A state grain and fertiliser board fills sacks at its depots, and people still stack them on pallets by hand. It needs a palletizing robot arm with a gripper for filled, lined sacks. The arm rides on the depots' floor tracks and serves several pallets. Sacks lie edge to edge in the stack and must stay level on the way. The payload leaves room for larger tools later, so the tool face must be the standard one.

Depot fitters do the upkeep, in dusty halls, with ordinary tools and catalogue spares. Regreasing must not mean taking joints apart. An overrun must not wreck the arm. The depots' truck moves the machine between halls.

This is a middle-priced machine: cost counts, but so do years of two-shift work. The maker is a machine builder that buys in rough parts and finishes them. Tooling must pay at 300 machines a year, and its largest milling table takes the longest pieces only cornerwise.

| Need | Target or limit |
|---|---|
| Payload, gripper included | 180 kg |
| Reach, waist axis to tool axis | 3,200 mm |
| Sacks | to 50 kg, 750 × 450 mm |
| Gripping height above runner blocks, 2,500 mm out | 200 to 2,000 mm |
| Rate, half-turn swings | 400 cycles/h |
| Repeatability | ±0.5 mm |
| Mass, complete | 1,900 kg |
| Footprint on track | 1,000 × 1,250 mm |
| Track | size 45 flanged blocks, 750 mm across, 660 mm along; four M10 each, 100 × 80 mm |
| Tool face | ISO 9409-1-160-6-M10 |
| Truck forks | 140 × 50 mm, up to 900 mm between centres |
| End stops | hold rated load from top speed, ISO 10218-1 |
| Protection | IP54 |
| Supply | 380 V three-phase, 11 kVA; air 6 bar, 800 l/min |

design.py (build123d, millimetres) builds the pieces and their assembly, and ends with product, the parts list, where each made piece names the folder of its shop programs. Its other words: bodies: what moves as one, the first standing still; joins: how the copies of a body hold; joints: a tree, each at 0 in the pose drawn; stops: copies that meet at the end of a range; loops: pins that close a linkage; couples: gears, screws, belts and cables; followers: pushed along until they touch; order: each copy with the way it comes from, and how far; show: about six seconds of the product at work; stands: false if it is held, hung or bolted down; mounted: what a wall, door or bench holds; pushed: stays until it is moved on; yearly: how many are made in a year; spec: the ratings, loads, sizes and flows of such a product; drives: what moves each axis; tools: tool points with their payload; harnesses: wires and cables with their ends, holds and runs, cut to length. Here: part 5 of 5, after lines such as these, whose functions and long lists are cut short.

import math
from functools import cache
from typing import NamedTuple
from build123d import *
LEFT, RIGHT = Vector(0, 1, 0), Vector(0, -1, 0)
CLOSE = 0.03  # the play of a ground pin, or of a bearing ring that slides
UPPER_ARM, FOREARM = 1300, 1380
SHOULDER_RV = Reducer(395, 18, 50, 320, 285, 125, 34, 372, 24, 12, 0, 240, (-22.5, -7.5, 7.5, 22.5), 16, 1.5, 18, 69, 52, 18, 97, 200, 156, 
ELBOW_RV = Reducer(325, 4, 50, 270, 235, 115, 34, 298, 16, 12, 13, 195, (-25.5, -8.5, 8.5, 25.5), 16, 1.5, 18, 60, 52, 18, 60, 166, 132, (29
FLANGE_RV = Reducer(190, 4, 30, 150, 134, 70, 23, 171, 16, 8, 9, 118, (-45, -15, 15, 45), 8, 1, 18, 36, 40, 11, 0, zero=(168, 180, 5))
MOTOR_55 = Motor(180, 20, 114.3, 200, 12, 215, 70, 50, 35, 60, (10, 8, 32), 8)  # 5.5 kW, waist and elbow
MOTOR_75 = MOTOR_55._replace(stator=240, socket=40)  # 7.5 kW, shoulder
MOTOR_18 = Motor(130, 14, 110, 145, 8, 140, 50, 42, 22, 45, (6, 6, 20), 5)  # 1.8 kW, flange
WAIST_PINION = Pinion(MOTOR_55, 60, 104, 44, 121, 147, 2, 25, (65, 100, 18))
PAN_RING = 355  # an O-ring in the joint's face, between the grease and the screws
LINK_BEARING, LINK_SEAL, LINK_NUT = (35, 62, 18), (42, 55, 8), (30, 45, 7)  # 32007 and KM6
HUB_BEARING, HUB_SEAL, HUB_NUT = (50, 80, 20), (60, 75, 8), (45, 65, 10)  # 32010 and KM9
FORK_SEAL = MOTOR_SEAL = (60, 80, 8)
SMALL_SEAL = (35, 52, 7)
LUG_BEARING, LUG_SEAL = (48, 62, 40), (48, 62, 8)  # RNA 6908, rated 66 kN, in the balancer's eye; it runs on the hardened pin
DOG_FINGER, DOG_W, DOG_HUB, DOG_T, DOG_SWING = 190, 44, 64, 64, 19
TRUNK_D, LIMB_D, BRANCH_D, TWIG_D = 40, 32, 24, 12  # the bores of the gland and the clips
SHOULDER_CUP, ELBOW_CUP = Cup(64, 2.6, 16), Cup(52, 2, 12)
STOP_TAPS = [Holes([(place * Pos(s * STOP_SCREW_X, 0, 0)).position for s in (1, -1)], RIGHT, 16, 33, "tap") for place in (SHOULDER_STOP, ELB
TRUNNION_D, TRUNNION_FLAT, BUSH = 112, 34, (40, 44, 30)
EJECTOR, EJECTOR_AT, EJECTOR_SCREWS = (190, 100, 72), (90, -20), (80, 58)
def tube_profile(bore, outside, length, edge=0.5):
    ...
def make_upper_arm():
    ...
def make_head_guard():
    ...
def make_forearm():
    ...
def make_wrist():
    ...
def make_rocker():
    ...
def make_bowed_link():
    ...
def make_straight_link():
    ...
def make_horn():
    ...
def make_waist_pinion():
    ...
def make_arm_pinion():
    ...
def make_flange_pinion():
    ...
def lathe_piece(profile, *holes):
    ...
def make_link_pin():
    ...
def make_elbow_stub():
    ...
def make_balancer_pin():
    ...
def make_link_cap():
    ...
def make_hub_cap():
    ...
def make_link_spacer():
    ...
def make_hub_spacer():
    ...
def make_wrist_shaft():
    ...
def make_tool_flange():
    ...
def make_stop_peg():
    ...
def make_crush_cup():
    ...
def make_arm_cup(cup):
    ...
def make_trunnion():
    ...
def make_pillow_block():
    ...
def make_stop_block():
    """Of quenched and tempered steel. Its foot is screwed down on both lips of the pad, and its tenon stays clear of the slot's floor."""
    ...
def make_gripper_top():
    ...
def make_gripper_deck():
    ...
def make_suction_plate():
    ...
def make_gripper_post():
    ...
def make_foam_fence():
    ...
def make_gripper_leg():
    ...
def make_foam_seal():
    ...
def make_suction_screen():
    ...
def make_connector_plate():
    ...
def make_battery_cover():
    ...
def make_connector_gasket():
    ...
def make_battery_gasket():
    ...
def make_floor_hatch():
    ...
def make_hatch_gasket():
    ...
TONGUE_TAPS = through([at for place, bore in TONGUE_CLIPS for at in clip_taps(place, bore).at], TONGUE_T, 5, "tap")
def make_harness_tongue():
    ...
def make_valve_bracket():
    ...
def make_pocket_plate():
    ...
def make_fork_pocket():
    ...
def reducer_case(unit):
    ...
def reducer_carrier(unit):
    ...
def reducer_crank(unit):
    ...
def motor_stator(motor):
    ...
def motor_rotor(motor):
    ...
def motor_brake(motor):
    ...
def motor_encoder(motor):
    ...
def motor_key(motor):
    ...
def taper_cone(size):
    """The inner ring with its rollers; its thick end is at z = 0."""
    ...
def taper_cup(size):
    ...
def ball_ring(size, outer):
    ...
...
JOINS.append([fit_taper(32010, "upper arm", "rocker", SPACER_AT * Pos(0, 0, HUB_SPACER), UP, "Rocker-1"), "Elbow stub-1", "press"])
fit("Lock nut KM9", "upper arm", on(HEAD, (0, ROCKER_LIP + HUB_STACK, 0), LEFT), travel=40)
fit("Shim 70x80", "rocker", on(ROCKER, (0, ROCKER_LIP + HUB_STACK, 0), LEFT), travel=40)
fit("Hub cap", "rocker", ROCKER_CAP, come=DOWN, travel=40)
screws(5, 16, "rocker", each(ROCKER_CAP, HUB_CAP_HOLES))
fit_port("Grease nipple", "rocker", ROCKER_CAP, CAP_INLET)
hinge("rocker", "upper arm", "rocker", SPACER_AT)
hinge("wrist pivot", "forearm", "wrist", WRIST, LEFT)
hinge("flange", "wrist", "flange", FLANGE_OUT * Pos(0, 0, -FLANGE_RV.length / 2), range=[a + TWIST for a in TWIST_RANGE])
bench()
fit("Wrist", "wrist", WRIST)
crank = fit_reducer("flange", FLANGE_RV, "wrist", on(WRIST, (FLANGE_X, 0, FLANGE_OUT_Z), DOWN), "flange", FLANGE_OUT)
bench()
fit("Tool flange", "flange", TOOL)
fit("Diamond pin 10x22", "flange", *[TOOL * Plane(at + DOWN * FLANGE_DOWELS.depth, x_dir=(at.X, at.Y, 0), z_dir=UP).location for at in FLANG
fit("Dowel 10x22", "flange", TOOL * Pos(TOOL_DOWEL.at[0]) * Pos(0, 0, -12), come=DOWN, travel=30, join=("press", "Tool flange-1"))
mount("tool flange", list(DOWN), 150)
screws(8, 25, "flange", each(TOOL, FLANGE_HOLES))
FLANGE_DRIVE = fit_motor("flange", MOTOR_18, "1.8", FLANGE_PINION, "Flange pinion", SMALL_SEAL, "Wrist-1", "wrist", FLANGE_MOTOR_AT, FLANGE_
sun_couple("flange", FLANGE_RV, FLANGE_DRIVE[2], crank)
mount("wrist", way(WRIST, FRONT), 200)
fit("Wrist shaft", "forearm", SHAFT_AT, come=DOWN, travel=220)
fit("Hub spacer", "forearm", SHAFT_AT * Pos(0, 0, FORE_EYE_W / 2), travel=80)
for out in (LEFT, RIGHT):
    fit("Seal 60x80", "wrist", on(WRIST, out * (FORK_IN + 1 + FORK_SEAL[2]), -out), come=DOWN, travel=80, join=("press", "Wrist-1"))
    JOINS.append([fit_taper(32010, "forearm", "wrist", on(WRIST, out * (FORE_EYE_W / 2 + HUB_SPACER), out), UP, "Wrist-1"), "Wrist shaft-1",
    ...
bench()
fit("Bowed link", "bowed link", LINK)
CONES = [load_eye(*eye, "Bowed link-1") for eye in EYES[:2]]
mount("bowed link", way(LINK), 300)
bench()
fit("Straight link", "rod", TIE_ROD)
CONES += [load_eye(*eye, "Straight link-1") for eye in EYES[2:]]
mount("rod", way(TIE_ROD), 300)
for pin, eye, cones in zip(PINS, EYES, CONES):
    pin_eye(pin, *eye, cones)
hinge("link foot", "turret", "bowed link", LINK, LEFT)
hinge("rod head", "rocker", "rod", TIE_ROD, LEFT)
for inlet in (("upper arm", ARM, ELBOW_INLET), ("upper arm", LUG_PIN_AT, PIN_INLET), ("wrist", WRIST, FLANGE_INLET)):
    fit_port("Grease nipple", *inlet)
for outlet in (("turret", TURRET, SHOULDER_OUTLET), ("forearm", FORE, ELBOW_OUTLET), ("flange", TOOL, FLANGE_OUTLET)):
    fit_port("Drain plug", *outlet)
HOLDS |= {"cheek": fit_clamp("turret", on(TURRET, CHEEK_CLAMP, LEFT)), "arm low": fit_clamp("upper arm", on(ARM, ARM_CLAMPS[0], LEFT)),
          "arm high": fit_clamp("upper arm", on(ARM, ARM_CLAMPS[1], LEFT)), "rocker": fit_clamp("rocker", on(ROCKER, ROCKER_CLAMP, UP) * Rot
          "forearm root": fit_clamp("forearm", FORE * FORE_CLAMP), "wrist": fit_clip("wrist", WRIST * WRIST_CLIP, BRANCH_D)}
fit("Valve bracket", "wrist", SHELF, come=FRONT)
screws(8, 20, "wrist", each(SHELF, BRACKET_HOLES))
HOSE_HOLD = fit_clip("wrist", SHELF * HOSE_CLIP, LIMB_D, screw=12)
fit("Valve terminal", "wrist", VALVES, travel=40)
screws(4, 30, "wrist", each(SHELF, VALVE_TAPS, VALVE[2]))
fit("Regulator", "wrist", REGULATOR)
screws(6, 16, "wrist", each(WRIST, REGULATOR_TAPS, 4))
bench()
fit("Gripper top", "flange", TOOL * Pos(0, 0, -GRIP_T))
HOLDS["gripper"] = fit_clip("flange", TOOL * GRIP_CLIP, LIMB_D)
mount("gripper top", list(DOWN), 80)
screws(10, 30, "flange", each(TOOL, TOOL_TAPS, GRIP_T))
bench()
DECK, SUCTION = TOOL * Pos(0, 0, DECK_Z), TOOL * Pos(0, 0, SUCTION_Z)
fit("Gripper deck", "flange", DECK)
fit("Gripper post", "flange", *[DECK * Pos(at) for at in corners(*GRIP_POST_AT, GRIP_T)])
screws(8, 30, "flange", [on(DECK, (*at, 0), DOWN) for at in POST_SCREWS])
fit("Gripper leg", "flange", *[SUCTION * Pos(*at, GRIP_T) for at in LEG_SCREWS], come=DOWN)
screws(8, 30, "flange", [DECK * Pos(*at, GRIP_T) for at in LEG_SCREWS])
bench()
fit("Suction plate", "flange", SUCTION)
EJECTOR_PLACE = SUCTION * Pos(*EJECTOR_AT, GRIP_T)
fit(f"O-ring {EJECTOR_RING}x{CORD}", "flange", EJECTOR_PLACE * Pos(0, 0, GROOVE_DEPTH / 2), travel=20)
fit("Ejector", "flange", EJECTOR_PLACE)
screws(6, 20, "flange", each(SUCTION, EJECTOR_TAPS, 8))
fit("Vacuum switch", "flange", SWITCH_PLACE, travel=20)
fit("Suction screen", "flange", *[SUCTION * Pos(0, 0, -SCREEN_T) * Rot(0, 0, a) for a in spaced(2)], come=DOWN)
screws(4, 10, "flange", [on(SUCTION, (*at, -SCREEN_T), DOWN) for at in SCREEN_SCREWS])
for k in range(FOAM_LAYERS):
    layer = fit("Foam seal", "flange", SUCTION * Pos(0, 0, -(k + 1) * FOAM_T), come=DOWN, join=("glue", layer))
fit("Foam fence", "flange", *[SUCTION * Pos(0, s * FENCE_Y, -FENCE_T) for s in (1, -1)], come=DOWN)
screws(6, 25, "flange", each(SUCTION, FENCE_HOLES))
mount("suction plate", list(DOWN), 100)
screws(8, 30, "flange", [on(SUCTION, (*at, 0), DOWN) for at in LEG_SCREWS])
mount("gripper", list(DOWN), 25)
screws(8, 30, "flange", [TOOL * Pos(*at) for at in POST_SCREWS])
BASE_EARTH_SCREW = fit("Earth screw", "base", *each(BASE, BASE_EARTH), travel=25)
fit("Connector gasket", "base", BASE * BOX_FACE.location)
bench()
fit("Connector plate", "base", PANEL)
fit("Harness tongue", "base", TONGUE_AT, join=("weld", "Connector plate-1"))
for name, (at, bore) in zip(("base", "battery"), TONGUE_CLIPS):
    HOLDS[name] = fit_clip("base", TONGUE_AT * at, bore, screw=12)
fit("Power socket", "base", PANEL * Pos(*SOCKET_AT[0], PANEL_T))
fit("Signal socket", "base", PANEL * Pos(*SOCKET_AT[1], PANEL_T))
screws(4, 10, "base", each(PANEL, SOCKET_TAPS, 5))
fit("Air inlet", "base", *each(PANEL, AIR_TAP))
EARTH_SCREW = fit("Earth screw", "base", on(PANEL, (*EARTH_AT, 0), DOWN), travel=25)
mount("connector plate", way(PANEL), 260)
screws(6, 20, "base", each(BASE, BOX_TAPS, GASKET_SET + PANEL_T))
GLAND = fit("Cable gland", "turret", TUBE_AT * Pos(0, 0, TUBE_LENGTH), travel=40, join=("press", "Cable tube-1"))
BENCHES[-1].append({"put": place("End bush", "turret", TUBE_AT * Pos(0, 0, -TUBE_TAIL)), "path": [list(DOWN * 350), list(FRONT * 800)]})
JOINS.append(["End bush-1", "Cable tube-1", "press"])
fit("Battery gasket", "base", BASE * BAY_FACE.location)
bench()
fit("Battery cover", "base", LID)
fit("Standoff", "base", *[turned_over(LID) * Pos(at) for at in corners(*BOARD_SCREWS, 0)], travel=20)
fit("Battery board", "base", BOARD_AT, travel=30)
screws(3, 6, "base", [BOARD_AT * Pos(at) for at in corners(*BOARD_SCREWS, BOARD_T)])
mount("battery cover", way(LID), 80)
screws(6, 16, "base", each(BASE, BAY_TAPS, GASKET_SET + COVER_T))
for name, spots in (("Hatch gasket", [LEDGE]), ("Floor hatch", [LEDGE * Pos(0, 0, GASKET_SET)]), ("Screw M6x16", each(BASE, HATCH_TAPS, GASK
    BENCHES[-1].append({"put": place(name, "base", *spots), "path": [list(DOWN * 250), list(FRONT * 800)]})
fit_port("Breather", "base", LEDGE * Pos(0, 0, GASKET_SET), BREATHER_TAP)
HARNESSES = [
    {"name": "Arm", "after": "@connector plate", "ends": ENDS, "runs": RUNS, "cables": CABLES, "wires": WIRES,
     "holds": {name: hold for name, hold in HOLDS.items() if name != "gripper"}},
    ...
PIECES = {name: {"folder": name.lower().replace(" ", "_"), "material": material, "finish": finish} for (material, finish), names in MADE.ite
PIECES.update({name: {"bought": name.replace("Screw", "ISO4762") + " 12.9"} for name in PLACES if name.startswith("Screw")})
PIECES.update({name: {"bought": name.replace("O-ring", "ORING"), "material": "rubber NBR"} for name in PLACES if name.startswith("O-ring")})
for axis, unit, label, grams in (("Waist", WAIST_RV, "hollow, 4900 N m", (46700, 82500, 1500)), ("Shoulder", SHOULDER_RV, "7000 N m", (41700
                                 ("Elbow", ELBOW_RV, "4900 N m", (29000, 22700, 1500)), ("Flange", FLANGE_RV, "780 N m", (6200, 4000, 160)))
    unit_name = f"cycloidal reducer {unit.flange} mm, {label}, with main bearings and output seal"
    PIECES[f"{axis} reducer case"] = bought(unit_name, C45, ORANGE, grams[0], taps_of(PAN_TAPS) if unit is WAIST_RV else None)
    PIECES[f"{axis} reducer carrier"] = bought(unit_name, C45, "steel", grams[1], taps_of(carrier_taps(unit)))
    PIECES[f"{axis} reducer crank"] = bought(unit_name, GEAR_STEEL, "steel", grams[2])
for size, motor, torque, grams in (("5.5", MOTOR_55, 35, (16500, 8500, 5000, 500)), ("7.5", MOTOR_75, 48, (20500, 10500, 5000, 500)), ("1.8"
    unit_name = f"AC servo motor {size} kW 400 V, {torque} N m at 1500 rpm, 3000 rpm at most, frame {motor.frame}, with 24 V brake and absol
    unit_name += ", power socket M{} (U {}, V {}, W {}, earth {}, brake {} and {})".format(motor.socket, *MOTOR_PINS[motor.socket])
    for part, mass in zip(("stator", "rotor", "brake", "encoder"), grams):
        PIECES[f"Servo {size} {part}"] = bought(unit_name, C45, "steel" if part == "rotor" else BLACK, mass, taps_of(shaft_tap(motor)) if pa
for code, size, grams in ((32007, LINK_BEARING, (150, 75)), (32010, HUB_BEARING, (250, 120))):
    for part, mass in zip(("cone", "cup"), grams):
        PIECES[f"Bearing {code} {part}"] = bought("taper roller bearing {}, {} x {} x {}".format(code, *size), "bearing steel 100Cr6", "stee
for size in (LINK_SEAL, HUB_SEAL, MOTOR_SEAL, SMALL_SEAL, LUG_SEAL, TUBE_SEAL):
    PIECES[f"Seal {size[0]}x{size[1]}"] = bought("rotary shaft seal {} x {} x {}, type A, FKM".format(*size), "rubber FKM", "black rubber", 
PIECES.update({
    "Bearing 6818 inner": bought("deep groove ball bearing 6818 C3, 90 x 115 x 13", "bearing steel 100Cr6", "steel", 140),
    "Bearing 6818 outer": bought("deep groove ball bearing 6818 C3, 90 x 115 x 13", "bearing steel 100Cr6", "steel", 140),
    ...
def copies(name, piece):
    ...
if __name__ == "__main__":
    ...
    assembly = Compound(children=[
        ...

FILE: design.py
        *copies("End bush", make_end_bush()),  # End bush
        *copies("Cable gland", make_cable_gland()),  # Cable gland
        *copies("O-ring 44x3", o_ring(44)),  # O-ring 44x3
        *copies("O-ring 65x3", o_ring(65)),  # O-ring 65x3
        *copies("O-ring 75x3", o_ring(75)),  # O-ring 75x3
        *copies("O-ring 145x3", o_ring(145)),  # O-ring 145x3
        *copies("O-ring 265x3", o_ring(265)),  # O-ring 265x3
        *copies("O-ring 315x3", o_ring(315)),  # O-ring 315x3
        *copies("O-ring 355x3", o_ring(PAN_RING)),  # O-ring 355x3
        *copies("Stop peg", make_stop_peg()),  # Stop peg
        *copies("Washer M20", lathe_piece(tube_profile(21, 37, 3, 0.2))),  # Washer M20
        *copies("Conduit clamp", make_conduit_clamp()),  # Conduit clamp
        *copies("Cable clip 12", cable_clip(TWIG_D)),  # Cable clip 12
        *copies("Cable clip 24", cable_clip(BRANCH_D)),  # Cable clip 24
        *copies("Servo 5.5 stator", motor_stator(MOTOR_55)),  # Servo 5.5 stator
        *copies("Servo 5.5 rotor", motor_rotor(MOTOR_55)),  # Servo 5.5 rotor
        *copies("Servo 5.5 brake", motor_brake(MOTOR_55)),  # Servo 5.5 brake
        *copies("Servo 5.5 encoder", motor_encoder(MOTOR_55)),  # Servo 5.5 encoder
        *copies("Key 10x8", motor_key(MOTOR_55)),  # Key 10x8
        *copies("Waist pinion", make_waist_pinion()),  # Waist pinion
        *copies("Bearing 6013 inner", ball_ring(WAIST_PINION.bearing, False)),  # Bearing 6013 inner
        *copies("Bearing 6013 outer", ball_ring(WAIST_PINION.bearing, True)),  # Bearing 6013 outer
        *copies("Horn", make_horn()),  # Horn
        *copies("Pocket plate", make_pocket_plate()),  # Pocket plate
        *copies("Fork pocket", make_fork_pocket()),  # Fork pocket
        *copies("Shoulder reducer case", reducer_case(SHOULDER_RV)),  # Shoulder reducer case
        *copies("Shoulder reducer carrier", reducer_carrier(SHOULDER_RV)),  # Shoulder reducer carrier
        *copies("Shoulder reducer crank", reducer_crank(SHOULDER_RV)),  # Shoulder reducer crank
        *copies("Upper arm", make_upper_arm()),  # Upper arm
        *copies("Head guard", make_head_guard()),  # Head guard
        *copies("Stop block", make_stop_block()),  # Stop block
        *copies("Shoulder cup", make_arm_cup(SHOULDER_CUP)),  # Shoulder cup
        *copies("Elbow cup", make_arm_cup(ELBOW_CUP)),  # Elbow cup
        *copies("Buffer", make_buffer()),  # Buffer
        *copies("Crush cup", make_crush_cup()),  # Crush cup
        *copies("Servo 7.5 stator", motor_stator(MOTOR_75)),  # Servo 7.5 stator
        *copies("Servo 7.5 rotor", motor_rotor(MOTOR_75)),  # Servo 7.5 rotor
        *copies("Servo 7.5 brake", motor_brake(MOTOR_75)),  # Servo 7.5 brake
        *copies("Servo 7.5 encoder", motor_encoder(MOTOR_75)),  # Servo 7.5 encoder
        *copies("Arm pinion", make_arm_pinion()),  # Arm pinion
        *copies("Balancer barrel", make_balancer_barrel()),  # Balancer barrel
        *copies("Balancer rod", make_balancer_rod()),  # Balancer rod
        *copies("Needle bearing", lathe_piece(tube_profile(LUG_BEARING[0] + CLOSE, *LUG_BEARING[1:]))),  # Needle bearing
        *copies("Seal 48x62", lip_seal(LUG_SEAL)),  # Seal 48x62
        *copies("Trunnion", make_trunnion()),  # Trunnion
        *copies("Pillow block", make_pillow_block()),  # Pillow block
        *copies("Trunnion bush", lathe_piece(tube_profile(*BUSH))),  # Trunnion bush
        *copies("Balancer pin", make_balancer_pin()),  # Balancer pin
        *copies("Forearm", make_forearm()),  # Forearm
        *copies("Elbow reducer case", reducer_case(ELBOW_RV)),  # Elbow reducer case
        *copies("Elbow reducer carrier", reducer_carrier(ELBOW_RV)),  # Elbow reducer carrier
        *copies("Elbow reducer crank", reducer_crank(ELBOW_RV)),  # Elbow reducer crank
        *copies("Elbow stub", make_elbow_stub()),  # Elbow stub
        *copies("Rocker", make_rocker()),  # Rocker
        *copies("Seal 60x75", lip_seal(HUB_SEAL)),  # Seal 60x75
        *copies("Bearing 32010 cone", taper_cone(HUB_BEARING)),  # Bearing 32010 cone
        *copies("Bearing 32010 cup", taper_cup(HUB_BEARING)),  # Bearing 32010 cup
        *copies("Hub spacer", make_hub_spacer()),  # Hub spacer
        *copies("Lock nut KM9", lock_nut(HUB_NUT)),  # Lock nut KM9
        *copies("Hub cap", make_hub_cap()),  # Hub cap
        *copies("Wrist", make_wrist()),  # Wrist
        *copies("Flange reducer case", reducer_case(FLANGE_RV)),  # Flange reducer case
        *copies("Flange reducer carrier", reducer_carrier(FLANGE_RV)),  # Flange reducer carrier
        *copies("Flange reducer crank", reducer_crank(FLANGE_RV)),  # Flange reducer crank
        *copies("Tool flange", make_tool_flange()),  # Tool flange
        *copies("Seal 35x52", lip_seal(SMALL_SEAL)),  # Seal 35x52
        *copies("Servo 1.8 stator", motor_stator(MOTOR_18)),  # Servo 1.8 stator
        *copies("Servo 1.8 rotor", motor_rotor(MOTOR_18)),  # Servo 1.8 rotor
        *copies("Servo 1.8 brake", motor_brake(MOTOR_18)),  # Servo 1.8 brake
        *copies("Servo 1.8 encoder", motor_encoder(MOTOR_18)),  # Servo 1.8 encoder
        *copies("Key 6x6", motor_key(MOTOR_18)),  # Key 6x6
        *copies("Flange pinion", make_flange_pinion()),  # Flange pinion
        *copies("Wrist shaft", make_wrist_shaft()),  # Wrist shaft
        *copies("Seal 60x80", lip_seal(FORK_SEAL)),  # Seal 60x80
        *copies("Bowed link", make_bowed_link()),  # Bowed link
        *copies("Seal 42x55", lip_seal(LINK_SEAL)),  # Seal 42x55
        *copies("Bearing 32007 cone", taper_cone(LINK_BEARING)),  # Bearing 32007 cone
        *copies("Bearing 32007 cup", taper_cup(LINK_BEARING)),  # Bearing 32007 cup
        *copies("Link spacer", make_link_spacer()),  # Link spacer
        *copies("Straight link", make_straight_link()),  # Straight link
        *copies("Link pin", make_link_pin()),  # Link pin
        *copies("Lock nut KM6", lock_nut(LINK_NUT)),  # Lock nut KM6
        *copies("Shim 50x62", flat_ring(50, 61.9)),  # Shim 50x62
        *copies("Shim 70x80", flat_ring(70, 79.9)),  # Shim 70x80
        *copies("Sealing ring 8", flat_ring(8.2, 12)),  # Sealing ring 8
        *copies("Sealing ring 5", flat_ring(5.2, 9)),  # Sealing ring 5
        *copies("Link cap", make_link_cap()),  # Link cap
        *copies("Grease nipple", make_grease_nipple()),  # Grease nipple
        *copies("Drain plug", make_drain_plug()),  # Drain plug
        *copies("Valve bracket", make_valve_bracket()),  # Valve bracket
        *copies("Valve terminal", make_valve_terminal()),  # Valve terminal
        *copies("Regulator", make_regulator()),  # Regulator
        *copies("Dowel 10x22", dowel(10, 22)),  # Dowel 10x22
        *copies("Gripper top", make_gripper_top()),  # Gripper top
        *copies("Gripper deck", make_gripper_deck()),  # Gripper deck
        *copies("Gripper post", make_gripper_post()),  # Gripper post
        *copies("Gripper leg", make_gripper_leg()),  # Gripper leg
        *copies("Suction plate", make_suction_plate()),  # Suction plate
        *copies("Ejector", make_ejector()),  # Ejector
        *copies("Vacuum switch", make_vacuum_switch()),  # Vacuum switch
        *copies("Suction screen", make_suction_screen()),  # Suction screen
        *copies("Foam seal", make_foam_seal()),  # Foam seal
        *copies("Foam fence", make_foam_fence()),  # Foam fence
        *copies("Connector gasket", make_connector_gasket()),  # Connector gasket
        *copies("Connector plate", make_connector_plate()),  # Connector plate
        *copies("Harness tongue", make_harness_tongue()),  # Harness tongue
        *copies("Cable clip 32", cable_clip(LIMB_D)),  # Cable clip 32
        *copies("Power socket", make_socket()),  # Power socket
        *copies("Signal socket", make_socket()),  # Signal socket
        *copies("Earth screw", make_earth_screw()),  # Earth screw
        *copies("Air inlet", make_air_inlet()),  # Air inlet
        *copies("Battery gasket", make_battery_gasket()),  # Battery gasket
        *copies("Battery cover", make_battery_cover()),  # Battery cover
        *copies("Standoff", make_standoff()),  # Standoff
        *copies("Battery board", make_battery_board()),  # Battery board
        *copies("Hatch gasket", make_hatch_gasket()),  # Hatch gasket
        *copies("Floor hatch", make_floor_hatch()),  # Floor hatch
        *copies("Breather", make_breather()),  # Breather
        *copies("Screw M3x6", cap_screw(3, 6)),  # Screw M3x6
        *copies("Screw M4x10", cap_screw(4, 10)),  # Screw M4x10
        *copies("Screw M4x30", cap_screw(4, 30)),  # Screw M4x30
        *copies("Screw M5x12", cap_screw(5, 12)),  # Screw M5x12
        *copies("Screw M5x16", cap_screw(5, 16)),  # Screw M5x16
        *copies("Screw M5x90", cap_screw(5, 90)),  # Screw M5x90
        *copies("Screw M6x16", cap_screw(6, 16)),  # Screw M6x16
        *copies("Screw M6x20", cap_screw(6, 20)),  # Screw M6x20
        *copies("Screw M6x25", cap_screw(6, 25)),  # Screw M6x25
        *copies("Screw M8x16", cap_screw(8, 16)),  # Screw M8x16
        *copies("Screw M8x20", cap_screw(8, 20)),  # Screw M8x20
        *copies("Screw M8x25", cap_screw(8, 25)),  # Screw M8x25
        *copies("Screw M8x30", cap_screw(8, 30)),  # Screw M8x30
        *copies("Countersunk screw", make_countersunk_screw()),  # Countersunk screw
        *copies("Screw M8x90", cap_screw(8, 90)),  # Screw M8x90
        *copies("Screw M8x130", cap_screw(8, 130)),  # Screw M8x130
        *copies("Screw M10x30", cap_screw(10, 30)),  # Screw M10x30
        *copies("Screw M10x35", cap_screw(10, 35)),  # Screw M10x35
        *copies("Screw M10x75", cap_screw(10, 75)),  # Screw M10x75
        *copies("Screw M12x35", cap_screw(12, 35)),  # Screw M12x35
        *copies("Screw M12x40", cap_screw(12, 40)),  # Screw M12x40
        *copies("Screw M12x45", cap_screw(12, 45)),  # Screw M12x45
        *copies("Screw M12x50", cap_screw(12, 50)),  # Screw M12x50
        *copies("Screw M12x55", cap_screw(12, 55)),  # Screw M12x55
        *copies("Screw M16x30", cap_screw(16, 30)),  # Screw M16x30
        *copies("Screw M16x60", cap_screw(16, 60)),  # Screw M16x60
        *copies("Screw M16x70", cap_screw(16, 70)),  # Screw M16x70
        *copies("Screw M16x130", cap_screw(16, 130)),  # Screw M16x130
        *copies("Screw M16x150", cap_screw(16, 150)),  # Screw M16x150
        *copies("Screw M20x65", cap_screw(20, 65)),  # Screw M20x65
    ])

product = {
    "name": "Four-axis palletizing robot, 180 kg, 3200 mm",
    "yearly": 300,
    "pieces": PIECES,
    "bodies": BODIES,
    "joins": JOINS,
    "joints": JOINTS,
    "couples": COUPLES,
    "loops": [{"between": ["bowed link", "rocker"], "at": point(LINK, (UPPER_ARM, 0, 0)), "axis": way(LINK, LEFT)},
              {"between": ["rod", "wrist"], "at": point(TIE_ROD, (FOREARM, 0, 0)), "axis": way(LINK, LEFT)},
              {"between": ["balancer rod", "upper arm"], "at": point(BALANCER, (0, 0, SPAN.length)), "axis": way(LINK, LEFT)}],
    "followers": [{"joint": "stop dog", "between": ["Stop dog-1", TURRET_PEG], "pushed": True}],
    "stops": [{"joint": "stop dog", "at": s * DOG_SWING, "between": ["Stop dog-1", copy]} for s, copy in zip((1, -1), CUPS)],
    # rated: the motor's torque x ratio x 0.8, or the reducer's rating where that is less; peak 2.5 times that; speed at the motor's top 3000 rpm
    "drives": [{"joint": "waist", "by": WAIST_DRIVE[:2], "rated": 4600, "peak": 11500, "speed": 105, "brake": True},
               {"joint": "shoulder", "by": SHOULDER_DRIVE[:2], "rated": 7000, "peak": 17500, "speed": 88, "brake": True},
               {"joint": "elbow", "by": ELBOW_DRIVE[:2], "rated": 4800, "peak": 12000, "speed": 100, "brake": True},
               {"joint": "flange", "by": FLANGE_DRIVE[:2], "rated": 740, "peak": 1850, "speed": 220, "brake": True}],
    "tools": [{"on": "Tool flange-1", "at": point(TOOL), "payload_kg": 180}],
    "harnesses": HARNESSES,
    "order": BENCHES[0],
    "show": [{"move": {"shoulder": -60, "elbow": 2}, "seconds": 1.2},
             {"move": {"waist": -170, "shoulder": -84, "elbow": -6, "flange": -90}, "seconds": 1.8},
             {"move": {"shoulder": -22, "elbow": -28}, "seconds": 1},
             {"move": {"shoulder": -70, "elbow": -4}, "seconds": 0.9},
             {"move": {"waist": 0, "shoulder": -60, "elbow": 2, "flange": 0}, "seconds": 1.8},
             {"move": {"shoulder": 0, "elbow": 0}, "seconds": 1.2}],
    "stands": False,
    "mounted": [f"Runner pad-{k + 1}" for k in range(4)],  # screwed to the floor track's runner blocks; the track is left out
    "spec": {"grams": 1150000 + 385000 + 28000, "volts": 380, "watts": 11000, "ip": 54, "mates": [["Tool flange-1", "PCD 160"]],
             # the suction way, 0.6 bar below the room; compressed air runs in hoses and bought units only
             "flows": [{"of": "air", "bar": 0.6, "in": point(SUCTION, (*EJECTOR_AT, 2)), "out": point(EJECTOR_PLACE, (0, 0, 20)), "bore": 20}]},
}
